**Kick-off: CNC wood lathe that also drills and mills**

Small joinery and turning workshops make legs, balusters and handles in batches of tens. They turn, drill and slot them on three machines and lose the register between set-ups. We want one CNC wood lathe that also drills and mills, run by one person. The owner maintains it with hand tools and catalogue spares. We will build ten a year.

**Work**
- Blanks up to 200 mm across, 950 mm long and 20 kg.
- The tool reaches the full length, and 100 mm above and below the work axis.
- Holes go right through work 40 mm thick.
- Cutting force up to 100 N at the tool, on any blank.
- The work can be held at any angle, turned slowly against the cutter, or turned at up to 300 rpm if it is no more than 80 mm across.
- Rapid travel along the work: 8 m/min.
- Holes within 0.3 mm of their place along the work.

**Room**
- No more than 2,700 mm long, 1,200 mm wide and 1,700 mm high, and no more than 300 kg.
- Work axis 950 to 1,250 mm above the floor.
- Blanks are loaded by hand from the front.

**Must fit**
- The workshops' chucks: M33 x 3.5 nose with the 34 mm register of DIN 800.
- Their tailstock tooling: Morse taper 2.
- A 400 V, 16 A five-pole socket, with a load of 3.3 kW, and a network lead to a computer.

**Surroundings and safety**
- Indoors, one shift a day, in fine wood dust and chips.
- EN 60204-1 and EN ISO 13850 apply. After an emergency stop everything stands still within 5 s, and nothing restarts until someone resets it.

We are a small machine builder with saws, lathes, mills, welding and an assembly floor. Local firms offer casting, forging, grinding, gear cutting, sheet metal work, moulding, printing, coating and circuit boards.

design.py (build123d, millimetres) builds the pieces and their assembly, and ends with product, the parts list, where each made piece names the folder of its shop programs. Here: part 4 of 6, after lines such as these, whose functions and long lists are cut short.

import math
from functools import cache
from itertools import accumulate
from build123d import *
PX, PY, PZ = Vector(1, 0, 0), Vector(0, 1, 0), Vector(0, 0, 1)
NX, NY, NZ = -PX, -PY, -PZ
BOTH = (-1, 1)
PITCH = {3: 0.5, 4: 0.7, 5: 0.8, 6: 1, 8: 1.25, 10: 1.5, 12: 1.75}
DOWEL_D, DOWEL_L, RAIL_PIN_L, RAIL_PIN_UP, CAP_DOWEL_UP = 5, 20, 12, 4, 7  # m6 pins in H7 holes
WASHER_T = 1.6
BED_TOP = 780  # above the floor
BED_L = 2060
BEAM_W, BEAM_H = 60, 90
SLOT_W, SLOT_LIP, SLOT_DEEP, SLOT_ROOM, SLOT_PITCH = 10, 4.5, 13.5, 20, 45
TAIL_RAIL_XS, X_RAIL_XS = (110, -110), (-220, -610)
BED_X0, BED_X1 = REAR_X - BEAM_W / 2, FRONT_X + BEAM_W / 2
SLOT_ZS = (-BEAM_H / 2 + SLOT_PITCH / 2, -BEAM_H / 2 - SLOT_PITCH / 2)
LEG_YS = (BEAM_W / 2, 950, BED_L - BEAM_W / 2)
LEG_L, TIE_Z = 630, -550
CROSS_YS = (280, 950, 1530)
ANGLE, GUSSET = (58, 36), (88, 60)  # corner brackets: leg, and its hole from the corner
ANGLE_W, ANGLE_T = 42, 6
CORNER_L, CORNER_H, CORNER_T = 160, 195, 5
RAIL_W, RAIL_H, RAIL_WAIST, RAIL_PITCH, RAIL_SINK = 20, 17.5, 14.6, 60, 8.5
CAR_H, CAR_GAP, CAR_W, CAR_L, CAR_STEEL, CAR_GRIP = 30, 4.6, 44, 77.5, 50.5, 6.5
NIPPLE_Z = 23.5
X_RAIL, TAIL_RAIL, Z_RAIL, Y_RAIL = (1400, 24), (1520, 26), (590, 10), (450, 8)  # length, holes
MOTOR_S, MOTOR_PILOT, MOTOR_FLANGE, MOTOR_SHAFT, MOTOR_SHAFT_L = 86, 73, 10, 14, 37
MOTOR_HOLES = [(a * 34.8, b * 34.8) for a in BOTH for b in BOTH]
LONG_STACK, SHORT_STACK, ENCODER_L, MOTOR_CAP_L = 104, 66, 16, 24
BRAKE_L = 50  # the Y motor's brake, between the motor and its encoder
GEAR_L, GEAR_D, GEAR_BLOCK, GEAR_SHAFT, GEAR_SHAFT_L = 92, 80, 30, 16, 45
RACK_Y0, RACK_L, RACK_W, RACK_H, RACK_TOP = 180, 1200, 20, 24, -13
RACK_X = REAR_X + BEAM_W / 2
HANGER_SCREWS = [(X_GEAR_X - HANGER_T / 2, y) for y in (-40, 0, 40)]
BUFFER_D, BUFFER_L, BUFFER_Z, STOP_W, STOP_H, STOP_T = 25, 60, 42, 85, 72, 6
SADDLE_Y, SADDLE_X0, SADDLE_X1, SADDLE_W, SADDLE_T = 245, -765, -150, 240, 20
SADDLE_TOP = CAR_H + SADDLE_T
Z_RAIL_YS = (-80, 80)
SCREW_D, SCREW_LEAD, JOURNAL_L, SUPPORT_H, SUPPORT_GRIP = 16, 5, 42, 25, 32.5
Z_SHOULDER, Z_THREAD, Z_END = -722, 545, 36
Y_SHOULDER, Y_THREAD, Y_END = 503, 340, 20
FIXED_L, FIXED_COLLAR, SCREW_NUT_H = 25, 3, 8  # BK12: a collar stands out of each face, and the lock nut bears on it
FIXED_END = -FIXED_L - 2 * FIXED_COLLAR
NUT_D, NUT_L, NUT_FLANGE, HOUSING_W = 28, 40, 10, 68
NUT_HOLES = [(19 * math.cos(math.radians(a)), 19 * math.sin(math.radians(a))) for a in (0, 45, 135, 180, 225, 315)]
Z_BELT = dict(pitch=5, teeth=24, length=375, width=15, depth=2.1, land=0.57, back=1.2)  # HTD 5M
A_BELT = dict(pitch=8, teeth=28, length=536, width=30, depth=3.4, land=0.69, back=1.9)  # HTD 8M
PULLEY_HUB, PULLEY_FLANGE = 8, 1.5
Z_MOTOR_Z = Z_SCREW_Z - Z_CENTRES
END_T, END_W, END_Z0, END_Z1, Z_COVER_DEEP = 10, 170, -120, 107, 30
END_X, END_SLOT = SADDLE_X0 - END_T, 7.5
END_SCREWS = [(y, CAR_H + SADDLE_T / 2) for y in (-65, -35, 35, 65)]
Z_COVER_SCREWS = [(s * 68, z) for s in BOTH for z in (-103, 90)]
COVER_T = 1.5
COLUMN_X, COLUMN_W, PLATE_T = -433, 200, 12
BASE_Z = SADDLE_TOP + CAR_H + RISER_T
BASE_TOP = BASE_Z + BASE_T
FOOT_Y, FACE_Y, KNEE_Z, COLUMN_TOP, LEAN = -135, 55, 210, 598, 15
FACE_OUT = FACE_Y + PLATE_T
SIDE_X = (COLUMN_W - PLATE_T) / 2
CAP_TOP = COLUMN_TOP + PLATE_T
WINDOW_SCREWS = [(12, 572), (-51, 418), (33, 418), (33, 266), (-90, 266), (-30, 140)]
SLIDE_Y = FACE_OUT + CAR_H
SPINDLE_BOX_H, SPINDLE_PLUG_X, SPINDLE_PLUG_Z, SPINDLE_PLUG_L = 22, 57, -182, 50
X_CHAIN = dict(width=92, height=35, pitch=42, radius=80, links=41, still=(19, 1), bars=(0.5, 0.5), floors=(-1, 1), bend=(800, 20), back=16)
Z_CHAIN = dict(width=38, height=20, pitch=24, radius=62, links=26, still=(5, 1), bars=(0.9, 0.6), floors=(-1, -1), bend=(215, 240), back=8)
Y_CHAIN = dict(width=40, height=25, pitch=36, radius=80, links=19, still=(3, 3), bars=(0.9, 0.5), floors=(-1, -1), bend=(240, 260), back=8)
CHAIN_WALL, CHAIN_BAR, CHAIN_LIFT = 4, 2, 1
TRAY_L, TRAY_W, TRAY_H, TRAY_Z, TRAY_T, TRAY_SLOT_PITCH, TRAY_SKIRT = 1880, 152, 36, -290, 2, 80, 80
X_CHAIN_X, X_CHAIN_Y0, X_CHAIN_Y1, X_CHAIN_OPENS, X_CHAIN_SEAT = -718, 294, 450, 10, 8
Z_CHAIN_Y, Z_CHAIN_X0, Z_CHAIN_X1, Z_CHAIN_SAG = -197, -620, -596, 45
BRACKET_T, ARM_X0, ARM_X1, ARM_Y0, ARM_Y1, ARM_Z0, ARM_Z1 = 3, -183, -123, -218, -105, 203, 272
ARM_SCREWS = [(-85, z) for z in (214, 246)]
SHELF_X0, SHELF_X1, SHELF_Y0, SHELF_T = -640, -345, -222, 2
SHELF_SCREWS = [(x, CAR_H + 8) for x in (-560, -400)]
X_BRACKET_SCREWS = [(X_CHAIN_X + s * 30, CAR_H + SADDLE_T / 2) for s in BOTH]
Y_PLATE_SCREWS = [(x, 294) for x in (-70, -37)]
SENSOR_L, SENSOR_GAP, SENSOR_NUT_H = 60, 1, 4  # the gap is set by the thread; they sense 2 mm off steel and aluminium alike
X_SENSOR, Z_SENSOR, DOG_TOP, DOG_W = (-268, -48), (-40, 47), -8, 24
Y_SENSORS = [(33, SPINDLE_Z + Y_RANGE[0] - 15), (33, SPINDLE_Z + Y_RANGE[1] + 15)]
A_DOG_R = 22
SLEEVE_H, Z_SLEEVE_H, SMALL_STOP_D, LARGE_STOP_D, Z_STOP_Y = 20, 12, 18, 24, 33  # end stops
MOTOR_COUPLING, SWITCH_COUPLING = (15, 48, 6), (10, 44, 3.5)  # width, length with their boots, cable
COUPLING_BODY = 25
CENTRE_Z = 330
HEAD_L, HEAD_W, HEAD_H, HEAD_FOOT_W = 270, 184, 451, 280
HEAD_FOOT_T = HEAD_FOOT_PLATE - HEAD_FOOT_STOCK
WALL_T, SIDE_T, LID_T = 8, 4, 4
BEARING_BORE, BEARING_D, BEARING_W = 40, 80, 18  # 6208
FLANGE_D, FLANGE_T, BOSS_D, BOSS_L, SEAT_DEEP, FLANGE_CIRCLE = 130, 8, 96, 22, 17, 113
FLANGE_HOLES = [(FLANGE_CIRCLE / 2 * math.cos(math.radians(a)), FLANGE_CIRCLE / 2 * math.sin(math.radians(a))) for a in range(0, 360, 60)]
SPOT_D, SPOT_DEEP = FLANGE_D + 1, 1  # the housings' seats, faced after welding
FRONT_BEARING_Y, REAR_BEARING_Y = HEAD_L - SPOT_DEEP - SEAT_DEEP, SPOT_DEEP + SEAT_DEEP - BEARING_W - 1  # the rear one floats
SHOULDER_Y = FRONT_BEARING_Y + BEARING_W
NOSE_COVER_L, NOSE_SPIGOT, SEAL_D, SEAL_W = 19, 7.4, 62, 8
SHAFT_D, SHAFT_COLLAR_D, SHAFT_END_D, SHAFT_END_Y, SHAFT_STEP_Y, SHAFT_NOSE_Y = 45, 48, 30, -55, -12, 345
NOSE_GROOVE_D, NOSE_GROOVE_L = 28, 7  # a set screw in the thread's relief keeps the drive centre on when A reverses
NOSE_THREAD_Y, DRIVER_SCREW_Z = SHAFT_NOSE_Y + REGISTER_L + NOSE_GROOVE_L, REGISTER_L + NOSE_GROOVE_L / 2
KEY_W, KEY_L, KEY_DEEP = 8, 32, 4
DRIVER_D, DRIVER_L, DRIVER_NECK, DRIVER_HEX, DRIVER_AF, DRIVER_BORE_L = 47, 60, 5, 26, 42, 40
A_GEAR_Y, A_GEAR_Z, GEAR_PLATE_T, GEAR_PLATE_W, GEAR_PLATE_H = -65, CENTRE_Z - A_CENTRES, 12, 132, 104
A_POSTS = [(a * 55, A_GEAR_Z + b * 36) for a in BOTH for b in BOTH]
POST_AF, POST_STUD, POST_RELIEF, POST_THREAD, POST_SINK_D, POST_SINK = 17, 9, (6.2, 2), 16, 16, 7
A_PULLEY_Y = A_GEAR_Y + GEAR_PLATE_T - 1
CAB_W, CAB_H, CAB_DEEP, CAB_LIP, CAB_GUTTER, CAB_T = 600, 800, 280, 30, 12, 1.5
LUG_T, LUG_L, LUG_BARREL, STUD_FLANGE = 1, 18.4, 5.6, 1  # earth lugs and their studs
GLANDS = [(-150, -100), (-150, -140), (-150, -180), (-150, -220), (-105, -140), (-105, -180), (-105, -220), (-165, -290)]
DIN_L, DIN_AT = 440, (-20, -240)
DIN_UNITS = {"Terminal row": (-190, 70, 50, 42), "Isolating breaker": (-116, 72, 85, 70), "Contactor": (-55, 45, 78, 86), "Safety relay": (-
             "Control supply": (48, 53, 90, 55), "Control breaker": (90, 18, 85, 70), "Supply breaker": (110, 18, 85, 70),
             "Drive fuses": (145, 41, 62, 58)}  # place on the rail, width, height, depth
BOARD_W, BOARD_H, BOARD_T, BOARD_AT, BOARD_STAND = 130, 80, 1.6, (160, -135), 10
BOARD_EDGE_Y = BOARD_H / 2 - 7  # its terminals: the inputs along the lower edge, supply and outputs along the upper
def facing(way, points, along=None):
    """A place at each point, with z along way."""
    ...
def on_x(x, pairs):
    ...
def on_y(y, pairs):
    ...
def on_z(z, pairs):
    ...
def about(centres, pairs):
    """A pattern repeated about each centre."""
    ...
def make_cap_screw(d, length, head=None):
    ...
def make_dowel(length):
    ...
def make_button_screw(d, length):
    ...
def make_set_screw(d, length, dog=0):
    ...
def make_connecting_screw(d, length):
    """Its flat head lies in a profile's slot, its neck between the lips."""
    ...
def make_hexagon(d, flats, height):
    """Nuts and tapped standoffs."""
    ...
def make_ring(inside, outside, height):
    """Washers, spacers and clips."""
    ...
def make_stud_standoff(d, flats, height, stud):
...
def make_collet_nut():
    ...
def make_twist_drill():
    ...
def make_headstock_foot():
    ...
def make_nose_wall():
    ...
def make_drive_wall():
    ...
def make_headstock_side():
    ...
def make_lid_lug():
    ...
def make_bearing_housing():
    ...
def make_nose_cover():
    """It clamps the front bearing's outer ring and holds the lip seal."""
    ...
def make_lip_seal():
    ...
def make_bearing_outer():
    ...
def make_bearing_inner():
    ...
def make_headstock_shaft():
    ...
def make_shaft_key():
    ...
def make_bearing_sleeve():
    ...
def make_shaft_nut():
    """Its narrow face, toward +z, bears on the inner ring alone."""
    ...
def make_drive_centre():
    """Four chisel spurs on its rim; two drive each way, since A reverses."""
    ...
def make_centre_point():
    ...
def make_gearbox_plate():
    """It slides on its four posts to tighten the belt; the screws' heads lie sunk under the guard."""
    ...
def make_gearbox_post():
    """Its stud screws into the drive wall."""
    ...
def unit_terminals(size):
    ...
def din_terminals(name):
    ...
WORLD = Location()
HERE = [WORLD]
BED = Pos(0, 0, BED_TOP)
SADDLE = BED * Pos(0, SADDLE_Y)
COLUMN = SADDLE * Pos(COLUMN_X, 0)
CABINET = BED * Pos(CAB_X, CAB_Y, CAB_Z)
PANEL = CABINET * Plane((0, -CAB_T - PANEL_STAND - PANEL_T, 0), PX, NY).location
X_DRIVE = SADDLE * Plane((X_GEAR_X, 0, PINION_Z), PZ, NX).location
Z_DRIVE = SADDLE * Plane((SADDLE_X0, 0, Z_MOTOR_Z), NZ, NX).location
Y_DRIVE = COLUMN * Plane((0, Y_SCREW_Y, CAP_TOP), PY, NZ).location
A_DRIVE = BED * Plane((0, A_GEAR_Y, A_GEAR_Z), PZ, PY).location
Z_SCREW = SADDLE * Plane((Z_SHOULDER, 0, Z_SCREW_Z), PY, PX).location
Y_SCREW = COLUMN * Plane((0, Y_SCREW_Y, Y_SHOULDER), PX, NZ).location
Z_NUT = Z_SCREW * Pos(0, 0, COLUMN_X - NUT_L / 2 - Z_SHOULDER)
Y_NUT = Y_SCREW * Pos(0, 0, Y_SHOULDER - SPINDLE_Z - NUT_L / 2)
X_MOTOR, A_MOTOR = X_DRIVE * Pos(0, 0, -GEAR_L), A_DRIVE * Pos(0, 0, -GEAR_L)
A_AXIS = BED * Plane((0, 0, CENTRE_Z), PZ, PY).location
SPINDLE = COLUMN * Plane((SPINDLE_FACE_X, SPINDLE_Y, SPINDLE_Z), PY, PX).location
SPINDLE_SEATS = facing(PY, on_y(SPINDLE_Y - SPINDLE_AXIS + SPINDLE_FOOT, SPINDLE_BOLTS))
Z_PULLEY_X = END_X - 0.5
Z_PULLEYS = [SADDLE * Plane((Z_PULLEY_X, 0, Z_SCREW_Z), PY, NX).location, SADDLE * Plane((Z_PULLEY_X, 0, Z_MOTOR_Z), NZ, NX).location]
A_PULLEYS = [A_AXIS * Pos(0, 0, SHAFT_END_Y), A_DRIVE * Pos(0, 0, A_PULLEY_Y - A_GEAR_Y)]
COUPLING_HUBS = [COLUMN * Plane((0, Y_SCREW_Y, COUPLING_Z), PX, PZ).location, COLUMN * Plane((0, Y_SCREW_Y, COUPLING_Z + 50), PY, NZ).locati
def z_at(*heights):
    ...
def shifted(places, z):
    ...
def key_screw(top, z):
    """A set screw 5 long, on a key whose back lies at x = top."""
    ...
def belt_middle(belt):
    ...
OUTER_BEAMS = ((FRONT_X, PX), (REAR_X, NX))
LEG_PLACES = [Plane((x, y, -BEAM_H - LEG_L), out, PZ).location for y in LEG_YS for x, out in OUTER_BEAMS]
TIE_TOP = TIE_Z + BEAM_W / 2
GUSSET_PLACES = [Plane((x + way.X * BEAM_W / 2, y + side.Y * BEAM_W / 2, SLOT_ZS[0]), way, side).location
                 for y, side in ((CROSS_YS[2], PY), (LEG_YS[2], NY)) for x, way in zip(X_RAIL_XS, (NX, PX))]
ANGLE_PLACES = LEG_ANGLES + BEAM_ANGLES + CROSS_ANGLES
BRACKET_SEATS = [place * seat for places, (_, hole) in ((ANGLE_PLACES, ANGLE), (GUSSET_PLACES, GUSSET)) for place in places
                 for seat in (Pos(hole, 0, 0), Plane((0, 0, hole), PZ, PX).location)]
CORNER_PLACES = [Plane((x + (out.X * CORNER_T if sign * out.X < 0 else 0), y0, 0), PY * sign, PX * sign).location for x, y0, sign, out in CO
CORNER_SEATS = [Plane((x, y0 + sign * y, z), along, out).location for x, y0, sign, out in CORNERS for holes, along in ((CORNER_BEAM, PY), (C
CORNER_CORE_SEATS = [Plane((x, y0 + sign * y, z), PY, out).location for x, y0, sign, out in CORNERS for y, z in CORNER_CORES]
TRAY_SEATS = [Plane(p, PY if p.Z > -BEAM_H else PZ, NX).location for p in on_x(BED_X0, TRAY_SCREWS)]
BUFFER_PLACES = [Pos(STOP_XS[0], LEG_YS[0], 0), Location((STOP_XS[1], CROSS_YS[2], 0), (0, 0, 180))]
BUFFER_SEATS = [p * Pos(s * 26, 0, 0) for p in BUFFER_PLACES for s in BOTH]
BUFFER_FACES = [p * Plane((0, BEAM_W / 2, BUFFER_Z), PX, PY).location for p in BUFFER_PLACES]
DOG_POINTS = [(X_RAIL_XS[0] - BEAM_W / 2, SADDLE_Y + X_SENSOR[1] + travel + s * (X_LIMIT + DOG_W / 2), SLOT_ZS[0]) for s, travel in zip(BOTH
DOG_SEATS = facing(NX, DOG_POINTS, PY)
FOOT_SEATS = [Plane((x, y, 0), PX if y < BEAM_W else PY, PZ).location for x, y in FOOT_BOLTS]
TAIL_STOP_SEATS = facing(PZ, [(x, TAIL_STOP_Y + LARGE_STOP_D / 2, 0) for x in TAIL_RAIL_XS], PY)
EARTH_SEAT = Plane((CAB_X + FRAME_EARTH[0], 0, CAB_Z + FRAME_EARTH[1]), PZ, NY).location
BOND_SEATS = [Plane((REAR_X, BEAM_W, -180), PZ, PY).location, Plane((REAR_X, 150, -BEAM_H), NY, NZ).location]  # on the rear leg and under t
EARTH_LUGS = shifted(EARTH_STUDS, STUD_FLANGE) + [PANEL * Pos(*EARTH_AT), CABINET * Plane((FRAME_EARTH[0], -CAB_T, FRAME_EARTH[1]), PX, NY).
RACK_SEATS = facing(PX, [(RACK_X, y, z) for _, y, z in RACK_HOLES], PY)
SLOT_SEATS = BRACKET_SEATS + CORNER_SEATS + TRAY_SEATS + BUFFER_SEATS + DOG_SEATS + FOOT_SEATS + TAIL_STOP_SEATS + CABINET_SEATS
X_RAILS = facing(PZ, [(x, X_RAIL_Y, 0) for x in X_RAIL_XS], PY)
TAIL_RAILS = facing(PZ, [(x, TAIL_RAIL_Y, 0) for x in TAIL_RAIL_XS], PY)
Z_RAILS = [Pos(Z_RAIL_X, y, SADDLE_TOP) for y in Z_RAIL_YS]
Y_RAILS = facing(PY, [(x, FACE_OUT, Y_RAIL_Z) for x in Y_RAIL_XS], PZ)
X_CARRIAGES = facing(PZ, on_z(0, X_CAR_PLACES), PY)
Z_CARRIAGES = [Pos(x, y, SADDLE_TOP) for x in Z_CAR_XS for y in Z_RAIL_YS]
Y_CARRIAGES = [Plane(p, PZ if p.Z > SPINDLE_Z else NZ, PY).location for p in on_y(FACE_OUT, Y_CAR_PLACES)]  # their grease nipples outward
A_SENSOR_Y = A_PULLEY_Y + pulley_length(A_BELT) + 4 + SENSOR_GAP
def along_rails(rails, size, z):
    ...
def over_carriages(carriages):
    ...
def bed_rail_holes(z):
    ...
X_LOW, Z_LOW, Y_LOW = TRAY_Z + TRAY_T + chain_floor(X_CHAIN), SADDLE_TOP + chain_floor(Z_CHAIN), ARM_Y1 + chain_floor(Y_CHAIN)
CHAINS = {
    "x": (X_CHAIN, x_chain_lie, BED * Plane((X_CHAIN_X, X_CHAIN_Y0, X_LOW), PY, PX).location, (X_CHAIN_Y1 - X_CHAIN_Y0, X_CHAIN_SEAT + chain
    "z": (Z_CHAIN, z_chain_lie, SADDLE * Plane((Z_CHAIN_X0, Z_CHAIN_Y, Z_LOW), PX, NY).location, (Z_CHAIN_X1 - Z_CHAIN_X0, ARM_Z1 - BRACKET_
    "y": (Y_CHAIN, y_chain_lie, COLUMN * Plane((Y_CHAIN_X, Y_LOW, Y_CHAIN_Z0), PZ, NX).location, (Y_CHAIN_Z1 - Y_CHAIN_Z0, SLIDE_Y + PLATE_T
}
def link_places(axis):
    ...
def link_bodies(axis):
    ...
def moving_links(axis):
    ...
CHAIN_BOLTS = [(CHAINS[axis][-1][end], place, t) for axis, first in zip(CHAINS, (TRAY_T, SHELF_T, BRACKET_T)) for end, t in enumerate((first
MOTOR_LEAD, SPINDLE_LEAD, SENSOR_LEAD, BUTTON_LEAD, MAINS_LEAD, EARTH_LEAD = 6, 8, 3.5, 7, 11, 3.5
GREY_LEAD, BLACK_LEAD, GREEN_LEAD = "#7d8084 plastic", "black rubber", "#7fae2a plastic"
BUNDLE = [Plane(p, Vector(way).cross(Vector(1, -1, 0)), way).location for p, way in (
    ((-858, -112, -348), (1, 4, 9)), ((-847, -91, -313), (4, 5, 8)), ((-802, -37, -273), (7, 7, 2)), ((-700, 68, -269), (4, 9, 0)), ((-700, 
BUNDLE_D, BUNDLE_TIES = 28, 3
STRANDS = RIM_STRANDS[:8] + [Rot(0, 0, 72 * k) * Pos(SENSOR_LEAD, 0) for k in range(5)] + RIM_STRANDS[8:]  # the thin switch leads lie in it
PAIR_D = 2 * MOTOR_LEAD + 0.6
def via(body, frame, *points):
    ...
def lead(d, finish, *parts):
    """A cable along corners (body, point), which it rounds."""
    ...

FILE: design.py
def plugged(d, finish, plug, to_plug, from_plug):
    """The machine's lead, and the motor's or switch's own, which meet in an in-line coupling."""
    body, place = plug
    length = (MOTOR_COUPLING if d == MOTOR_LEAD else SWITCH_COUPLING)[1]
    marks = [(body, (place * Pos(0, 0, z)).position, Plane(place).z_dir) for z in (-length / 2, -COUPLING_BODY / 2, COUPLING_BODY / 2, length / 2)]
    return [lead(d, finish, *to_plug, marks[:2]), lead(d, finish, marks[2:], *from_plug)]


def through_clips(body, clips, d, way, shift=0):
    reach, rise = clip_loop(d)
    return [(body, (clip * Pos(reach + shift, 0, rise)).position + way * (7 * s), way) for clip in clips for s in BOTH]


def through_ties(body, ties, s):
    return [(body, (tie * Pos(s * (PAIR_D - MOTOR_LEAD) / 2, 0, 3 * end)).position, Plane(tie).z_dir) for tie in ties for end in BOTH]


def heading(body, frame, point, way):
    return [(body, (frame * Pos(point)).position, way)]


def through_chain(axis, lift, lane):
    """Along the middle of every link, from ear to ear."""
    chain, places, bodies = CHAINS[axis][0], link_places(axis), link_bodies(axis)
    marks = [(0, 0), *((k, 0.5) for k in range(chain["still"][0] - 1, chain["links"] - 1)), (-1, 1)]
    return [(bodies[k], (places[k] * Pos(share * chain["pitch"], lift, lane)).position, Plane(places[k]).x_dir) for k, share in marks]


def in_bundle(k, corners):
    """The k-th strand of the bundle: through the ties, and round so many corners."""
    places = [BED * p * STRANDS[k] for p in BUNDLE]
    return [("bed", p.position, Plane(p).z_dir) for p in places[:BUNDLE_TIES]] + [("bed", p.position) for p in places[BUNDLE_TIES:][:corners]]


def through_gland(y, z):
    return [("bed", (CABINET * Pos(x - CAB_W / 2, y, z)).position, NX) for x in (9, -27)]


def out_of_cabinet(terminal, gland, shift, level):
    """From a terminal, in front of the units, and out through a gland."""
    (u, v, w), (y, z) = terminal, (GLANDS[gland][0] + shift[0], GLANDS[gland][1] + shift[1])
    inside = via("bed", PANEL, (u, v, w), (u, v, level), (55 - CAB_W / 2, z, level))
    return inside + via("bed", CABINET, (55 - CAB_W / 2, y, z)) + through_gland(y, z)


def to_tray(strand, terminal, gland, shift, corners):
    way = out_of_cabinet(terminal, gland, shift, 211 + 3 * strand)
    return way + [("bed", way[-1][1] + NX * (88 - strand))] + in_bundle(strand, corners)


def to_saddle(strand, terminal, gland, shift, lane):
    return to_tray(strand, terminal, gland, shift, 2) + via("bed", BED, (X_CHAIN_X + lane, X_CHAIN_Y0 - 35, X_LOW)) + through_chain("x", 0, lane)


def under_saddle(lane):
    """Down through the chain bracket, and across under the saddle."""
    x = X_CHAIN_X + lane
    return via("saddle", SADDLE, (x, 175, X_CHAIN_SEAT + chain_floor(X_CHAIN)), (x, 138, -8), (x, 100, -8), (x, 62, 8))


def to_column(strand, terminal, gland, shift, lane, lift, z_lane):
    x = X_CHAIN_X + lane
    rise = via("saddle", SADDLE, (x, -122, 8), (x, Z_CHAIN_Y - z_lane, Z_LOW + lift))
    return to_saddle(strand, terminal, gland, shift, lane) + under_saddle(lane) + rise + through_chain("z", lift, z_lane)


def off_z_chain(lift, lane, x):
    return via("column", COLUMN, (x, Z_CHAIN_Y - lane, ARM_Z1 - BRACKET_T - chain_floor(Z_CHAIN) - lift))


def to_headstock(strand, terminal, gland, shift):
    """Out of the tray and along under the end of the bed."""
    y = 105 + 7 * (strand % 4)
    return to_tray(strand, terminal, gland, shift, 1) + via("bed", BED, (-700, y + 25, -215), (-600, y, -190))


def into_motor(body, frame, stack, s, run):
    return via(body, frame, *[(s * 7, -MOTOR_S / 2 - 4.6, z - stack - 2) for z in (run, 0)])


def terminal(unit, k, at=None):
    """A terminal of a unit on the back plate: by its name on the rail, or by its size and place."""
    points, at = (unit_terminals(unit), at) if at else (din_terminals(unit), (DIN_UNITS[unit][0], DIN_AT[1]))
    return Vector(points[k]) + Vector(*at)


def board_terminal(x, edge):
    return Vector(BOARD_AT[0] + x, BOARD_AT[1] + edge * BOARD_EDGE_Y, BOARD_STAND + BOARD_T)


def into_lug(k, run, body="bed"):
    return via(body, EARTH_LUGS[k], *[(LUG_L + x, 0, LUG_BARREL / 2) for x in (run, -3)])


def earth_wire(start, k, level):
    way = into_lug(k, 35)
    corner = Plane(PANEL).to_local_coords(way[0][1])
    return lead(EARTH_LEAD, GREEN_LEAD, via("bed", PANEL, start, (start.X, start.Y, level), (corner.X, corner.Y, level)), way)


def panel_wire(d, a, b, k):
    level = max(a.Z, b.Z, 110) + 5 * d + 4 * (k % 9)
    return lead(d, GREY_LEAD, via("bed", PANEL, a, (a.X, a.Y, level), (b.X, b.Y, level), b))


# ======================================================================== The list of pieces
BLUE, GREY, BLACK = "#1c64b8 paint", "#bdbcae paint", "#161616 paint"
STEEL, SHEET, PLATE, PROFILE, C45 = "mild steel S235", "steel DC01", "aluminium 6061-T6", "aluminium 6063-T6", "steel C45"
COPIES, BODIES = {}, {}


def fit(name, body, frame, piece, places=HERE):
    """The copies of a piece, placed in a frame and entered under the body that carries them (or a body for each)."""
    placed = [frame * p for p in places]
    done = COPIES.setdefault(name, [])
    for carrier, place in zip([body] * len(placed) if isinstance(body, str) else body, placed):
        done.append(place)
        BODIES.setdefault(carrier, []).append(f"{name}-{len(done)}")
    return [p * piece for p in placed]


def made(folder, material, finish, threads=()):
    return {"folder": folder, "material": material, "finish": finish, **({"threads": list(threads)} if threads else {})}


def bought(name, material, finish, grams=None, threads=(), **more):
    return {"bought": name, "material": material, "finish": finish, **({"grams": grams} if grams else {}), **({"threads": list(threads)} if threads else {}), **more}


def standard(name, finish="zinc steel"):
    return {"bought": name, "finish": finish}


def female(d, points, way, depth, pitch=None):
    return [{"male": False, "d": d, "pitch": pitch or PITCH[d], "from": list(Vector(p)), "to": list(Vector(p) - way * depth)} for p in points]


def male(d, z0, z1, pitch=None):
    return [{"male": True, "d": d, "pitch": pitch or PITCH[d], "from": [0, 0, z0], "to": [0, 0, z1]}]


def every(*names):
    """All copies of pieces; a name with its number stands for that copy."""
    return [copy for name in names for copy in ([f"{name}-{k + 1}" for k in range(len(COPIES[name]))] if name in COPIES else [name])]


def place_of(copy):
    name, _, number = copy.rpartition("-")
    return COPIES[name][int(number) - 1]


def spot(frame, point=(0, 0, 0)):
    return [round(v, 3) for v in (frame * Pos(point)).position]


def way_of(copy):
    return tuple(round(v, 5) + 0.0 for v in Plane(place_of(copy)).z_dir)


def put(names, way=None, travel=0):
    names = every(*([names] if isinstance(names, str) else names))
    return [{"put": names, **({"from": list(way), "travel": travel} if way else {})}]


def drive_in(names, travel, sense=1):
    """Screws, nuts and caps, each along its own axis."""
    copies = every(*([names] if isinstance(names, str) else names))
    return [{"put": [c for c in copies if way_of(c) == way], "from": [sense * v for v in way], "travel": travel} for way in dict.fromkeys(map(way_of, copies))]


def reach_in(names, travel, entry):
    """The same in tight places: each is first brought in against the move that entry gives for its place."""
    copies = every(*([names] if isinstance(names, str) else names))
    paths = [(tuple(travel * v for v in way_of(c)), tuple(round(v, 3) + 0.0 for v in entry(place_of(c)))) for c in copies]
    return [{"put": [c for c, p in zip(copies, paths) if p == path], "path": [list(move) for move in path]} for path in dict.fromkeys(paths)]


def outward(frame, distance):
    """Away from the axis of a frame."""
    axis = Plane(frame)
    return lambda place: ((v := place.position - axis.origin) - axis.z_dir * v.dot(axis.z_dir)).normalized() * distance


def aside(name, steps, way, travel):
    """Built on the bench, then brought in."""
    return [{"group": name, "steps": steps}, {"put": ["@" + name], "from": list(way), "travel": travel}]


def with_nuts(copy, length, way, travel, first=()):
    """A profile, with the nuts and screw heads slid into its slots beforehand."""
    frame, height = Plane(place_of(copy)), BEAM_H if "beam" in copy or "cross" in copy else BEAM_W
    inside = lambda p: abs(p.X) < BEAM_W / 2 and abs(p.Y) < height / 2 and 0 < p.Z < length
    nuts = [n for n in every("Slot nut M8", "Slot nut M6", "Earth slot nut", "X nut bar", "Tail nut bar", "Beam screw") if inside(frame.to_local_coords(place_of(n).position))]
    steps = (put(nuts, frame.z_dir, length) if nuts else []) + list(first)
    return aside(copy.lower().replace("-", " "), put(copy) + steps, way, travel) if steps else put(copy, way, travel)


if __name__ == "__main__":
    assembly = Compound(children=[
        # Bed and stand
        *fit("Long beam", "bed", BED, make_long_beam(), facing(PY, [(x, BEAM_W, -BEAM_H / 2) for x in TAIL_RAIL_XS + X_RAIL_XS], PX)),  # Long beam
        *fit("End beam", "bed", BED, make_end_beam(), [Plane((BED_X0, y, -BEAM_H / 2), way, PX).location for y, way in ((LEG_YS[0], PY), (LEG_YS[2], NY))]),  # End beam
        *fit("Front cross member", "bed", BED, make_front_cross_member(), facing(PX, [(TAIL_RAIL_XS[1] + BEAM_W / 2, y, -BEAM_H / 2) for y in CROSS_YS], PY)),  # Front cross member
        *fit("Rear cross member", "bed", BED, make_rear_cross_member(), facing(PX, [(RACK_X, CROSS_YS[2], -BEAM_H / 2)], PY)),  # Rear cross member
        *fit("Leg", "bed", BED, make_leg(), LEG_PLACES),  # Leg
        *fit("Tie", "bed", BED, make_tie(), facing(PX, [(RACK_X, y, TIE_Z) for y in LEG_YS], PY)),  # Tie
        *fit("Near stretcher", "bed", BED, make_near_stretcher(), facing(PY, [(x, LEG_YS[0] + BEAM_W / 2, TIE_Z) for x, _ in OUTER_BEAMS], PX)),  # Near stretcher
        *fit("Far stretcher", "bed", BED, make_far_stretcher(), facing(PY, [(x, LEG_YS[1] + BEAM_W / 2, TIE_Z) for x, _ in OUTER_BEAMS], PX)),  # Far stretcher
        *fit("Middle post", "bed", BED, make_middle_post(), [Pos(X_RAIL_XS[0], LEG_YS[1], TIE_TOP)]),  # Middle post
        *fit("Levelling foot", "bed", BED, make_levelling_foot(), [Pos(p.position.X, p.position.Y, -BED_TOP) for p in LEG_PLACES]),  # Levelling foot
        *fit("Foot lock nut", "bed", BED, make_hexagon(12, 18, 10.8), shifted(LEG_PLACES, -10.8)),  # Foot lock nut
        *fit("Tie screw", "bed", BED, make_connecting_screw(12, 30), [p for y in LEG_YS for x, out in OUTER_BEAMS for p in facing(out, [(x - out.X * (BEAM_W / 2 - SLOT_LIP), y, TIE_Z)])]),  # Tie screw
        *fit("Beam screw", "bed", BED, make_connecting_screw(8, 25), [p for y, out in ((BEAM_W - SLOT_LIP, NY), (BED_L - BEAM_W + SLOT_LIP, PY)) for p in facing(out, [(x, y, z) for x in TAIL_RAIL_XS + X_RAIL_XS for z in SLOT_ZS])]),  # Beam screw
        *fit("Corner bracket", "bed", BED, make_corner_bracket(ANGLE), ANGLE_PLACES),  # Corner bracket
        *fit("Gusset bracket", "bed", BED, make_corner_bracket(GUSSET), GUSSET_PLACES),  # Gusset bracket
        *fit("Bracket screw", "bed", BED, make_cap_screw(8, 18), shifted(BRACKET_SEATS, ANGLE_T)),  # Bracket screw
        *fit("Slot nut M8", "bed", BED, make_slot_nut(8), shifted(SLOT_SEATS, -SLOT_LIP)),  # Slot nut M8
        *fit("Slot nut M6", "bed", BED, make_slot_nut(6), shifted(RACK_SEATS, -SLOT_LIP)),  # Slot nut M6
        *fit("Earth slot nut", "bed", BED, make_slot_nut(6), shifted([EARTH_SEAT] + BOND_SEATS, -SLOT_LIP)),  # Earth slot nut
        *fit("Corner plate", "bed", BED, make_corner_plate(), CORNER_PLACES),  # Corner plate
        *fit("Corner screw", "bed", BED, make_cap_screw(8, 18), shifted(CORNER_SEATS + CORNER_CORE_SEATS, CORNER_T)),  # Corner screw
        *fit("X nut bar", "bed", BED, make_x_nut_bar(), shifted(X_RAILS, -SLOT_LIP)),  # X nut bar
        *fit("Tail nut bar", "bed", BED, make_tail_nut_bar(), shifted(TAIL_RAILS, -SLOT_LIP)),  # Tail nut bar
        *fit("X rail", "bed", BED, make_rail(X_RAIL), X_RAILS),  # X rail
        *fit("Tailstock rail", "bed", BED, make_rail(TAIL_RAIL), TAIL_RAILS),  # Tailstock rail
        *fit("Bed rail screw", "bed", BED, make_cap_screw(5, 20), bed_rail_holes(RAIL_H - RAIL_SINK)),  # Bed rail screw
        *fit("Bed rail cap", "bed", BED, make_rail_cap(), bed_rail_holes(RAIL_H)),  # Bed rail cap
        *fit("Rack", "bed", BED, make_rack()),  # Rack
        *fit("Rack screw", "bed", BED, make_cap_screw(6, 25), shifted(RACK_SEATS, RACK_W - 7)),  # Rack screw
        *fit("Cable tray", "bed", BED, make_cable_tray(), [Pos(BED_X0, 0, TRAY_Z)]),  # Cable tray
        *fit("Tray screw", "bed", BED, make_cap_screw(8, 14), shifted(TRAY_SEATS, TRAY_T)),  # Tray screw
        *fit("Buffer bracket", "bed", BED, make_buffer_bracket(), BUFFER_PLACES),  # Buffer bracket
        *fit("Buffer bracket screw", "bed", BED, make_cap_screw(8, 18), shifted(BUFFER_SEATS, STOP_T)),  # Buffer bracket screw
        *fit("Buffer", "bed", BED, make_buffer(), BUFFER_FACES),  # Buffer

        *fit("Buffer nut", "bed", BED, make_hexagon(8, 13, 6.8), shifted(BUFFER_FACES, -STOP_T - 6.8)),  # Buffer nut
        *fit("Switch dog", "bed", BED, make_switch_dog(), [Pos(p) for p in DOG_POINTS]),  # Switch dog
        *fit("Dog screw", "bed", BED, make_cap_screw(8, 14), shifted(DOG_SEATS, 2)),  # Dog screw
        *fit("Tailstock stop", "bed", BED, make_ring(8.4, LARGE_STOP_D, SLEEVE_H), TAIL_STOP_SEATS),  # Tailstock stop
        *fit("Tailstock stop screw", "bed", BED, make_cap_screw(8, 30), shifted(TAIL_STOP_SEATS, SLEEVE_H)),  # Tailstock stop screw
        # Saddle and X drive
        *fit("X carriage", "saddle", SADDLE, make_carriage(), X_CARRIAGES),  # X carriage
        *fit("X carriage ends", "saddle", SADDLE, make_carriage_ends(), X_CARRIAGES),  # X carriage ends
        *fit("Saddle", "saddle", SADDLE, make_saddle()),  # Saddle
        *fit("X carriage screw", "saddle", SADDLE, make_cap_screw(5, 12), over_carriages(X_CARRIAGES)),  # X carriage screw
        *fit("Gearbox hanger", "saddle", SADDLE, make_gearbox_hanger()),  # Gearbox hanger
        *fit("Hanger screw", "saddle", SADDLE, make_cap_screw(6, 25), facing(PZ, on_z(SADDLE_TOP - 7, HANGER_SCREWS))),  # Hanger screw
        *fit("X gearbox", "saddle", X_DRIVE, make_gearbox()),  # X gearbox
        *fit("X gearbox output", "x pinion", X_DRIVE, make_gearbox_output()),  # X gearbox output
        *fit("X gearbox input", "x rotor", X_DRIVE, make_gearbox_input()),  # X gearbox input
        *fit("X gearbox screw", "saddle", X_DRIVE, make_cap_screw(6, 20), facing(NZ, on_z(-MOTOR_FLANGE, MOTOR_HOLES))),  # X gearbox screw
        *fit("Pinion", "x pinion", X_DRIVE, make_pinion(), z_at(GEAR_SHAFT_L - 30)),  # Pinion
        *fit("Pinion set screw", "x pinion", X_DRIVE, make_set_screw(5, 5), key_screw(10, GEAR_SHAFT_L - 24)),  # Pinion set screw
        *fit("X motor", "saddle", X_MOTOR, make_motor(SHORT_STACK), [Rot(0, 0, 180)]),  # X motor
        *fit("X motor rotor", "x rotor", X_MOTOR, make_rotor(SHORT_STACK)),  # X motor rotor
        *fit("X encoder", "saddle", X_MOTOR, make_encoder(), [Location((0, 0, -SHORT_STACK), (0, 0, 180))]),  # X encoder
        *fit("X motor cap", "saddle", X_MOTOR, make_motor_cap(), [Location((0, 0, -SHORT_STACK - ENCODER_L), (0, 0, 180))]),  # X motor cap
        *fit("X motor screw", "saddle", X_MOTOR, make_cap_screw(6, 20), facing(NZ, on_z(-MOTOR_FLANGE, MOTOR_HOLES))),  # X motor screw
        *fit("X home switch", "saddle", SADDLE, make_sensor(), [Pos(*X_SENSOR, DOG_TOP + SENSOR_GAP)]),  # X home switch
        *fit("X switch nut", "saddle", SADDLE, make_hexagon(8, 13, SENSOR_NUT_H), facing(NZ, on_z(CAR_H, [X_SENSOR]))),  # X switch nut
        *fit("X chain bracket", "saddle", SADDLE, make_x_chain_bracket()),  # X chain bracket
        *fit("X bracket screw, thread lock", "saddle", SADDLE, make_cap_screw(5, 12), facing(PY, on_y(SADDLE_W / 2 + BRACKET_T, X_BRACKET_SCREWS))),  # X bracket screw, thread lock
        *fit("Chain shelf", "saddle", SADDLE, make_chain_shelf()),  # Chain shelf
        *fit("Shelf screw, thread lock", "saddle", SADDLE, make_cap_screw(5, 12), facing(NY, on_y(-SADDLE_W / 2 - SHELF_T, SHELF_SCREWS))),  # Shelf screw, thread lock
        # Z axis
        *fit("Z rail", "saddle", SADDLE, make_rail(Z_RAIL), Z_RAILS),  # Z rail
        *fit("Z rail screw", "saddle", SADDLE, make_cap_screw(5, 20), along_rails(Z_RAILS, Z_RAIL, RAIL_H - RAIL_SINK)),  # Z rail screw
        *fit("Z rail cap", "saddle", SADDLE, make_rail_cap(), along_rails(Z_RAILS, Z_RAIL, RAIL_H)),  # Z rail cap
        *fit("Z rail pin", "saddle", SADDLE, make_dowel(RAIL_PIN_L), facing(PZ, on_z(SADDLE_TOP + RAIL_PIN_UP - RAIL_PIN_L, Z_RAIL_PINS))),  # Z rail pin
        *fit("Z switch dog screw", "saddle", SADDLE, make_cap_screw(6, 16), facing(PZ, on_z(SADDLE_TOP, Z_DOGS))),  # Z switch dog screw
        *fit("Z stop buffer", "saddle", SADDLE, make_ring(10.4, SMALL_STOP_D, Z_SLEEVE_H), facing(PZ, on_z(SADDLE_TOP, Z_STOPS))),  # Z stop buffer
        *fit("Z stop screw", "saddle", SADDLE, make_cap_screw(10, 30), facing(PZ, on_z(SADDLE_TOP + Z_SLEEVE_H, Z_STOPS))),  # Z stop screw
        *fit("Z ball screw", "z screw", Z_SCREW, make_ball_screw(Z_THREAD, Z_END)),  # Z ball screw
        *fit("Z ball nut", "column", Z_NUT, make_ball_nut()),  # Z ball nut
        *fit("Z nut housing", "column", Z_NUT, make_z_nut_housing()),  # Z nut housing
        *fit("Z nut screw", "column", Z_NUT, make_cap_screw(5, 20), facing(NZ, on_z(-NUT_FLANGE, NUT_HOLES))),  # Z nut screw
        *fit("Z fixed support", "saddle", Z_SCREW, make_fixed_support()),  # Z fixed support
        *fit("Z fixed bearing races", "z screw", Z_SCREW, make_fixed_races()),  # Z fixed bearing races
        *fit("Z screw lock nut", "z screw", Z_SCREW, make_hexagon(12, 19, SCREW_NUT_H), z_at(FIXED_END - SCREW_NUT_H)),  # Z screw lock nut
        *fit("Z screw key", "z screw", Z_SCREW, make_screw_key(), z_at(-JOURNAL_L - Z_END / 2)),  # Z screw key
        *fit("Z floating support", "saddle", Z_SCREW, make_floating_support(), z_at(Z_THREAD)),  # Z floating support
        *fit("Z floating bearing race", "z screw", Z_SCREW, make_ring(10, 20, 8), z_at(Z_THREAD)),  # Z floating bearing race
        *fit("Z circlip", "z screw", Z_SCREW, make_circlip(), z_at(Z_THREAD + 8)),  # Z circlip
        *fit("Z support screw", "saddle", SADDLE, make_cap_screw(6, 45), facing(PZ, on_z(SADDLE_TOP + SUPPORT_GRIP, Z_SUPPORT_HOLES))),  # Z support screw
        *fit("Saddle end plate", "saddle", SADDLE, make_saddle_end_plate()),  # Saddle end plate
        *fit("End plate screw", "saddle", SADDLE, make_cap_screw(6, 20), facing(NX, on_x(END_X, END_SCREWS))),  # End plate screw
        *fit("Z motor", "saddle", Z_DRIVE, make_motor(SHORT_STACK)),  # Z motor
        *fit("Z motor rotor", "z rotor", Z_DRIVE, make_rotor(SHORT_STACK)),  # Z motor rotor
        *fit("Z encoder", "saddle", Z_DRIVE, make_encoder(), z_at(-SHORT_STACK)),  # Z encoder
        *fit("Z motor cap", "saddle", Z_DRIVE, make_motor_cap(), z_at(-SHORT_STACK - ENCODER_L)),  # Z motor cap
        *fit("Z motor washer", "saddle", Z_DRIVE, make_ring(6.4, 12, 1.6), facing(PZ, on_z(END_T, MOTOR_HOLES))),  # Z motor washer
        *fit("Z motor bolt", "saddle", Z_DRIVE, make_cap_screw(6, 30), facing(PZ, on_z(END_T + 1.6, MOTOR_HOLES))),  # Z motor bolt
        *fit("Z motor nut", "saddle", Z_DRIVE, make_hexagon(6, 10, 7), facing(NZ, on_z(-MOTOR_FLANGE, MOTOR_HOLES))),  # Z motor nut
        *fit("Z screw pulley", "z screw", Z_PULLEYS[0], make_pulley(Z_BELT, 10, 3, 30, flanges=False)),  # Z screw pulley
        *fit("Z screw pulley set screw", "z screw", Z_PULLEYS[0], make_set_screw(5, 5), key_screw(6.2, PULLEY_HUB / 2)),  # Z screw pulley set screw
        *fit("Z motor pulley", "z rotor", Z_PULLEYS[1], make_pulley(Z_BELT, MOTOR_SHAFT, 5, 30)),  # Z motor pulley
        *fit("Z motor pulley set screw", "z rotor", Z_PULLEYS[1], make_set_screw(5, 5), key_screw(9, PULLEY_HUB / 2)),  # Z motor pulley set screw
        *fit("Z belt", "saddle", SADDLE, make_belt(Z_BELT), facing(NX, [(Z_PULLEY_X - belt_middle(Z_BELT), 0, Z_MOTOR_Z)], PZ)),  # Z belt
        *fit("Z cover standoff", "saddle", SADDLE, make_stud_standoff(5, 8, Z_COVER_DEEP, 8), facing(NX, on_x(END_X, Z_COVER_SCREWS))),  # Z cover standoff
        *fit("Z belt cover", "saddle", SADDLE, make_z_belt_cover()),  # Z belt cover
        *fit("Z cover screw", "saddle", SADDLE, make_cap_screw(5, 12), facing(NX, on_x(END_X - Z_COVER_DEEP - COVER_T, Z_COVER_SCREWS))),  # Z cover screw
        # Column and Y axis
        *fit("Z carriage", "column", COLUMN, make_carriage(), Z_CARRIAGES),  # Z carriage
        *fit("Z carriage ends", "column", COLUMN, make_carriage_ends(), Z_CARRIAGES),  # Z carriage ends
        *fit("Riser", "column", COLUMN, make_riser(), [Pos(0, y, SADDLE_TOP + CAR_H) for y in Z_RAIL_YS]),  # Riser
        *fit("Z carriage screw", "column", COLUMN, make_cap_screw(5, 12), over_carriages(Z_CARRIAGES)),  # Z carriage screw
        *fit("Riser dowel", "column", COLUMN, make_dowel(DOWEL_L), facing(PZ, on_z(BASE_Z - DOWEL_L / 2, RISER_DOWELS))),  # Riser dowel
        *fit("Column base", "column", COLUMN, make_column_base()),  # Column base
        *fit("Column base screw", "column", COLUMN, make_cap_screw(6, 20), facing(PZ, on_z(BASE_TOP - 7, BASE_SCREWS))),  # Column base screw
        *fit("Column side", "column", COLUMN, make_column_side(), [Pos(s * SIDE_X, 0, 0) for s in BOTH]),  # Column side
        *fit("Column face", "column", COLUMN, make_column_face()),  # Column face
        *fit("Face dowel", "column", COLUMN, make_dowel(DOWEL_L), facing(NZ, on_z(BASE_TOP + DOWEL_L / 2, FACE_DOWELS)) + facing(PZ, on_z(COLUMN_TOP + CAP_DOWEL_UP - DOWEL_L, FACE_DOWELS))),  # Face dowel
        *fit("Column foot screw", "column", COLUMN, make_cap_screw(5, 20), facing(NZ, on_z(BASE_Z + 7, SIDE_FEET + FACE_FEET))),  # Column foot screw
        *fit("Column face screw", "column", COLUMN, make_cap_screw(5, 16), facing(PY, on_y(FACE_OUT - 5.5, FACE_SCREWS))),  # Column face screw
        *fit("Column cap", "column", COLUMN, make_column_cap()),  # Column cap
        *fit("Column cap washer", "column", COLUMN, make_ring(6.4, 12, WASHER_T), facing(PZ, on_z(CAP_TOP, CAP_SCREWS))),  # Column cap washer
        *fit("Column cap screw", "column", COLUMN, make_cap_screw(6, 25), facing(PZ, on_z(CAP_TOP + WASHER_T, CAP_SCREWS))),  # Column cap screw
        *fit("Column cover", "column", COLUMN, make_column_cover()),  # Column cover
        *fit("Column cover screw", "column", COLUMN, make_button_screw(4, 8), [p for point, way in COVER_FIXINGS for p in facing(way, [point + PX * (s * SIDE_X) + way * COVER_T for s in BOTH])]),  # Column cover screw
        *fit("Window cover", "column", COLUMN, make_window_cover(), [Pos(COLUMN_W / 2, 0, 0)]),  # Window cover
        *fit("Window screw", "column", COLUMN, make_button_screw(5, 10), facing(PX, on_x(COLUMN_W / 2 + COVER_T, WINDOW_SCREWS))),  # Window screw
        *fit("Chain arm", "column", COLUMN, make_chain_arm()),  # Chain arm
        *fit("Chain arm screw, thread lock", "column", COLUMN, make_button_screw(5, 10), facing(NX, on_x(-COLUMN_W / 2 - BRACKET_T, ARM_SCREWS))),  # Chain arm screw, thread lock
        *fit("Z home switch", "column", COLUMN, make_sensor(), [Pos(*Z_SENSOR, SADDLE_TOP + 6 + SENSOR_GAP)]),  # Z home switch
        *fit("Y home switch", "column", COLUMN, make_sensor(), facing(NX, on_x(-HOUSING_W / 2 - SENSOR_GAP, Y_SENSORS))),  # Y home switch
        *fit("Column switch nut", "column", COLUMN, make_hexagon(8, 13, SENSOR_NUT_H), facing(PZ, on_z(BASE_TOP, [Z_SENSOR])) + facing(PX, on_x(PLATE_T - COLUMN_W / 2, Y_SENSORS))),  # Column switch nut
        *fit("Y rail", "column", COLUMN, make_rail(Y_RAIL), Y_RAILS),  # Y rail
        *fit("Y rail screw", "column", COLUMN, make_cap_screw(5, 20), along_rails(Y_RAILS, Y_RAIL, RAIL_H - RAIL_SINK)),  # Y rail screw
        *fit("Y rail cap", "column", COLUMN, make_rail_cap(), along_rails(Y_RAILS, Y_RAIL, RAIL_H)),  # Y rail cap
        *fit("Y rail pin", "column", COLUMN, make_dowel(RAIL_PIN_L), facing(PY, on_y(FACE_OUT + RAIL_PIN_UP - RAIL_PIN_L, Y_RAIL_PINS))),  # Y rail pin
        *fit("Y stop buffer", "column", COLUMN, make_ring(8.4, LARGE_STOP_D, SLEEVE_H), facing(PY, on_y(FACE_OUT, Y_STOPS))),  # Y stop buffer
        *fit("Y stop screw", "column", COLUMN, make_cap_screw(8, 30), facing(PY, on_y(FACE_OUT + SLEEVE_H, Y_STOPS))),  # Y stop screw
        *fit("Y ball screw", "y screw", Y_SCREW, make_ball_screw(Y_THREAD, Y_END)),  # Y ball screw
        *fit("Y ball nut", "slide", Y_NUT, make_ball_nut()),  # Y ball nut
        *fit("Y nut housing", "slide", Y_NUT, make_y_nut_housing()),  # Y nut housing
        *fit("Y nut screw", "slide", Y_NUT, make_cap_screw(5, 20), facing(NZ, on_z(-NUT_FLANGE, NUT_HOLES))),  # Y nut screw
        *fit("Y fixed support", "column", Y_SCREW, make_fixed_support()),  # Y fixed support
        *fit("Y fixed bearing races", "y screw", Y_SCREW, make_fixed_races()),  # Y fixed bearing races
        *fit("Y screw lock nut", "y screw", Y_SCREW, make_hexagon(12, 19, SCREW_NUT_H), z_at(FIXED_END - SCREW_NUT_H)),  # Y screw lock nut
        *fit("Y screw key", "y screw", Y_SCREW, make_screw_key(), z_at(-JOURNAL_L - Y_END / 2)),  # Y screw key
        *fit("Y floating support", "column", Y_SCREW, make_floating_support(), z_at(Y_THREAD)),  # Y floating support
        *fit("Y floating bearing race", "y screw", Y_SCREW, make_ring(10, 20, 8), z_at(Y_THREAD)),  # Y floating bearing race
        *fit("Y circlip", "y screw", Y_SCREW, make_circlip(), z_at(Y_THREAD + 8)),  # Y circlip
        *fit("Y support screw", "column", COLUMN, make_cap_screw(6, 45), facing(NY, on_y(FACE_Y - SUPPORT_GRIP, Y_SUPPORT_HOLES))),  # Y support screw
        *fit("Coupling screw hub", "y screw", COUPLING_HUBS[0], make_coupling_hub(10, 3)),  # Coupling screw hub
        *fit("Coupling spider", "y screw", COUPLING_HUBS[0], make_coupling_spider(), z_at(17)),  # Coupling spider
        *fit("Coupling motor hub", "y screw", COUPLING_HUBS[1], make_coupling_hub(MOTOR_SHAFT, 5)),  # Coupling motor hub
        *fit("Screw hub set screw", "y screw", COUPLING_HUBS[0], make_set_screw(5, 5), key_screw(6.2, 8)),  # Screw hub set screw
        *fit("Motor hub set screw", "y screw", COUPLING_HUBS[1], make_set_screw(5, 5), key_screw(9, 8)),  # Motor hub set screw
        *fit("Y motor", "column", Y_DRIVE, make_motor(LONG_STACK)),  # Y motor
        *fit("Y motor rotor", "y screw", Y_DRIVE, make_rotor(LONG_STACK)),  # Y motor rotor
        *fit("Y brake", "column", Y_DRIVE, make_motor_brake(), z_at(-LONG_STACK)),  # Y brake
        *fit("Y encoder", "column", Y_DRIVE, make_encoder(), z_at(-LONG_STACK - BRAKE_L)),  # Y encoder
        *fit("Y motor cap", "column", Y_DRIVE, make_motor_cap(), z_at(-LONG_STACK - BRAKE_L - ENCODER_L)),  # Y motor cap
        *fit("Y motor bolt", "column", Y_DRIVE, make_cap_screw(6, 35), facing(PZ, on_z(PLATE_T - 6.5, MOTOR_HOLES))),  # Y motor bolt
        *fit("Y motor washer", "column", Y_DRIVE, make_ring(6.4, 12, WASHER_T), facing(NZ, on_z(-MOTOR_FLANGE, MOTOR_HOLES))),  # Y motor washer
        *fit("Y motor nut", "column", Y_DRIVE, make_hexagon(6, 10, 7), facing(NZ, on_z(-MOTOR_FLANGE - WASHER_T, MOTOR_HOLES))),  # Y motor nut
        # Slide and spindle
        *fit("Y carriage", "slide", COLUMN, make_carriage(), Y_CARRIAGES),  # Y carriage
        *fit("Y carriage ends", "slide", COLUMN, make_carriage_ends(nipple=True), Y_CARRIAGES),  # Y carriage ends
        *fit("Grease nipple", "slide", COLUMN, make_grease_nipple_nipple(), [car * Plane((CAR_L / 2, 0, NIPPLE_Z), PY, PX).location for car in Y_CARRIAGES]),  # Grease nipple
        *fit("Slide", "slide", COLUMN, make_slide()),  # Slide
        *fit("Y carriage screw", "slide", COLUMN, make_cap_screw(5, 12), over_carriages(Y_CARRIAGES)),  # Y carriage screw
        *fit("Y housing screw", "slide", COLUMN, make_cap_screw(6, 16), facing(PY, on_y(SLIDE_Y + PLATE_T - 6.5, Y_HOUSING_SCREWS))),  # Y housing screw
        *fit("Spindle spacer", "slide", COLUMN, make_spindle_spacer(), [Pos(0, SLIDE_Y + PLATE_T, 0)]),  # Spindle spacer
        *fit("Y chain plate", "slide", COLUMN, make_y_chain_plate(), [Pos(0, SLIDE_Y + PLATE_T, 0)]),  # Y chain plate
        *fit("Y chain plate screw, thread lock", "slide", COLUMN, make_cap_screw(5, 12), facing(PY, on_y(SLIDE_Y + PLATE_T + BRACKET_T, Y_PLATE_SCREWS))),  # Y chain plate screw, thread lock
        *fit("Spindle motor", "slide", SPINDLE, make_spindle()),  # Spindle motor
        *fit("Spindle nose", "slide", SPINDLE, make_spindle_nose()),  # Spindle nose
        *fit("Spindle fan cover", "slide", SPINDLE, make_spindle_fan_cover()),  # Spindle fan cover
        *fit("Spindle shaft", "spindle", SPINDLE, make_spindle_shaft()),  # Spindle shaft
        *fit("Spindle plug", "slide", SPINDLE, make_spindle_plug(), facing(NZ, [(SPINDLE_PLUG_X, 0, SPINDLE_PLUG_Z)])),  # Spindle plug
        *fit("Spindle washer", "slide", COLUMN, make_ring(6.4, 12, 1.6), SPINDLE_SEATS),  # Spindle washer
        *fit("Spindle bolt", "slide", COLUMN, make_cap_screw(6, 30), shifted(SPINDLE_SEATS, 1.6)),  # Spindle bolt
        *fit("Collet", "spindle", SPINDLE, make_collet()),  # Collet
        *fit("Collet nut", "spindle", SPINDLE, make_collet_nut()),  # Collet nut
        *fit("Twist drill", "spindle", SPINDLE, make_twist_drill()),  # Twist drill
        # Cable chains
        *fit("X chain fixed end", "bed", WORLD, make_chain_end(X_CHAIN, 0), link_places("x")[:1]),  # X chain fixed end
        *fit("X chain link", moving_links("x"), WORLD, make_chain_link(X_CHAIN), moving_links("x").values()),  # X chain link
        *fit("X chain moving end", "saddle", WORLD, make_chain_end(X_CHAIN, 1), [link_places("x")[-X_CHAIN["still"][1]]]),  # X chain moving end
        *fit("Z chain fixed end", "saddle", WORLD, make_chain_end(Z_CHAIN, 0), link_places("z")[:1]),  # Z chain fixed end
        *fit("Z chain link", moving_links("z"), WORLD, make_chain_link(Z_CHAIN), moving_links("z").values()),  # Z chain link
        *fit("Z chain moving end", "column", WORLD, make_chain_end(Z_CHAIN, 1), [link_places("z")[-Z_CHAIN["still"][1]]]),  # Z chain moving end
        *fit("Y chain fixed end", "column", WORLD, make_chain_end(Y_CHAIN, 0), link_places("y")[:1]),  # Y chain fixed end
        *fit("Y chain link", moving_links("y"), WORLD, make_chain_link(Y_CHAIN), moving_links("y").values()),  # Y chain link
        *fit("Y chain moving end", "slide", WORLD, make_chain_end(Y_CHAIN, 1), [link_places("y")[-Y_CHAIN["still"][1]]]),  # Y chain moving end
        *fit("Chain end bolt", [body for body, _, _ in CHAIN_BOLTS], WORLD, make_button_screw(4, 12), [p for _, p, _ in CHAIN_BOLTS]),  # Chain end bolt
        *fit("Chain end nut", [body for body, _, _ in CHAIN_BOLTS], WORLD, make_hexagon(4, 7, 5), [p * Location((0, 0, -CHAIN_BAR - CHAIN_LIFT - t), (180, 0, 0)) for _, p, t in CHAIN_BOLTS]),  # Chain end nut
        # Headstock and A drive
        *fit("Headstock foot", "bed", BED, make_headstock_foot()),  # Headstock foot
        *fit("Drive wall", "bed", BED, make_drive_wall()),  # Drive wall
        *fit("Nose wall", "bed", BED, make_nose_wall(), [Location((0, HEAD_L, 0), (0, 0, 180))]),  # Nose wall
        *fit("Headstock side", "bed", BED, make_headstock_side(), [Pos(s * (HEAD_W - SIDE_T) / 2, 0, 0) for s in BOTH]),  # Headstock side
        *fit("Lid lug", "bed", BED, make_lid_lug(), [Location((0, HEAD_L / 2, HEAD_H), (0, 0, a)) for a in (180, 0)]),  # Lid lug
        *fit("Foot washer", "bed", BED, make_ring(8.4, 24, 2), shifted(FOOT_SEATS, HEAD_FOOT_T)),  # Foot washer
        *fit("Foot bolt", "bed", BED, make_cap_screw(8, 25), shifted(FOOT_SEATS, HEAD_FOOT_T + 2)),  # Foot bolt
        *fit("Bearing housing", "bed", BED, make_bearing_housing(), facing(PY, [(0, HEAD_L - SPOT_DEEP, CENTRE_Z)], PX) + facing(NY, [(0, SPOT_DEEP, CENTRE_Z)], PX)),  # Bearing housing
        *fit("Rear housing screw", "bed", BED, make_button_screw(6, 16), facing(NY, on_y(SPOT_DEEP - FLANGE_T, about([(0, CENTRE_Z)], FLANGE_HOLES)))),  # Rear housing screw
        *fit("Bearing outer ring", "bed", A_AXIS, make_bearing_outer(), z_at(FRONT_BEARING_Y, REAR_BEARING_Y)),  # Bearing outer ring
        *fit("Bearing inner ring", "a shaft", A_AXIS, make_bearing_inner(), z_at(FRONT_BEARING_Y, REAR_BEARING_Y)),  # Bearing inner ring
        *fit("Headstock shaft", "a shaft", A_AXIS, make_headstock_shaft()),  # Headstock shaft
        *fit("Bearing sleeve", "a shaft", A_AXIS, make_bearing_sleeve(), z_at(REAR_BEARING_Y + BEARING_W)),  # Bearing sleeve
        *fit("Shaft lock nut", "a shaft", A_AXIS, make_shaft_nut(), z_at(REAR_BEARING_Y - 9)),  # Shaft lock nut
        *fit("Nose cover", "bed", A_AXIS, make_nose_cover(), [Location((0, 0, SHOULDER_Y), (0, 0, 90))]),  # Nose cover
        *fit("Lip seal", "bed", A_AXIS, make_lip_seal(), z_at(SHOULDER_Y + NOSE_COVER_L - SEAL_W)),  # Lip seal
        *fit("Nose cover screw", "bed", BED, make_cap_screw(6, 20), facing(PY, on_y(SHOULDER_Y + NOSE_COVER_L - 6.5, about([(0, CENTRE_Z)], FLANGE_HOLES)))),  # Nose cover screw
        *fit("Drive centre", "a shaft", A_AXIS, make_drive_centre(), z_at(SHAFT_NOSE_Y)),  # Drive centre
        *fit("Drive centre set screw", "a shaft", A_AXIS, make_set_screw(5, 8), facing(NY, [(0, -NOSE_GROOVE_D / 2 - 8, SHAFT_NOSE_Y + DRIVER_SCREW_Z)])),  # Drive centre set screw
        *fit("Centre point", "a shaft", A_AXIS, make_centre_point(), z_at(SHAFT_NOSE_Y + DRIVER_L)),  # Centre point
        *fit("Shaft key", "a shaft", A_AXIS, make_shaft_key()),  # Shaft key
        *fit("Shaft pulley", "a shaft", A_PULLEYS[0], make_pulley(A_BELT, SHAFT_END_D, KEY_W, 50, flanges=False)),  # Shaft pulley
        *fit("Shaft pulley set screw", "a shaft", A_PULLEYS[0], make_set_screw(5, 5), key_screw(18, PULLEY_HUB / 2)),  # Shaft pulley set screw
        *fit("Gearbox pulley", "a pulley", A_PULLEYS[1], make_pulley(A_BELT, GEAR_SHAFT, 5, 50, dog=True)),  # Gearbox pulley
        *fit("Gearbox pulley set screw", "a pulley", A_PULLEYS[1], make_set_screw(5, 5), key_screw(10, PULLEY_HUB / 2)),  # Gearbox pulley set screw
        *fit("A switch dog screw", "a pulley", A_PULLEYS[1], make_cap_screw(4, 8), [Pos(A_DOG_R, 0, pulley_length(A_BELT))]),  # A switch dog screw
        *fit("A belt", "bed", BED, make_belt(A_BELT), facing(PY, [(0, A_PULLEY_Y + belt_middle(A_BELT), A_GEAR_Z)], PZ)),  # A belt
        *fit("A home switch", "bed", BED, make_sensor(), facing(PY, [(0, A_SENSOR_Y, A_GEAR_Z + A_DOG_R)])),  # A home switch
        *fit("A switch nut", "bed", BED, make_hexagon(8, 13, SENSOR_NUT_H), facing(PY, [(0, WALL_T, A_GEAR_Z + A_DOG_R)])),  # A switch nut
        *fit("Gearbox plate", "bed", BED, make_gearbox_plate(), facing(PY, [(0, A_GEAR_Y, A_GEAR_Z)], PX)),  # Gearbox plate
        *fit("Gearbox post", "bed", BED, make_gearbox_post(), facing(NY, on_y(0, A_POSTS))),  # Gearbox post
        *fit("Post washer", "bed", BED, make_ring(8.4, 15, WASHER_T), facing(NY, on_y(A_GEAR_Y + POST_SINK, A_POSTS))),  # Post washer
        *fit("Post screw", "bed", BED, make_cap_screw(8, 20, head=5), facing(NY, on_y(A_GEAR_Y + POST_SINK - WASHER_T, A_POSTS))),  # Post screw
        *fit("A gearbox", "bed", A_DRIVE, make_gearbox()),  # A gearbox
        *fit("A gearbox output", "a pulley", A_DRIVE, make_gearbox_output()),  # A gearbox output
        *fit("A gearbox input", "a rotor", A_DRIVE, make_gearbox_input()),  # A gearbox input
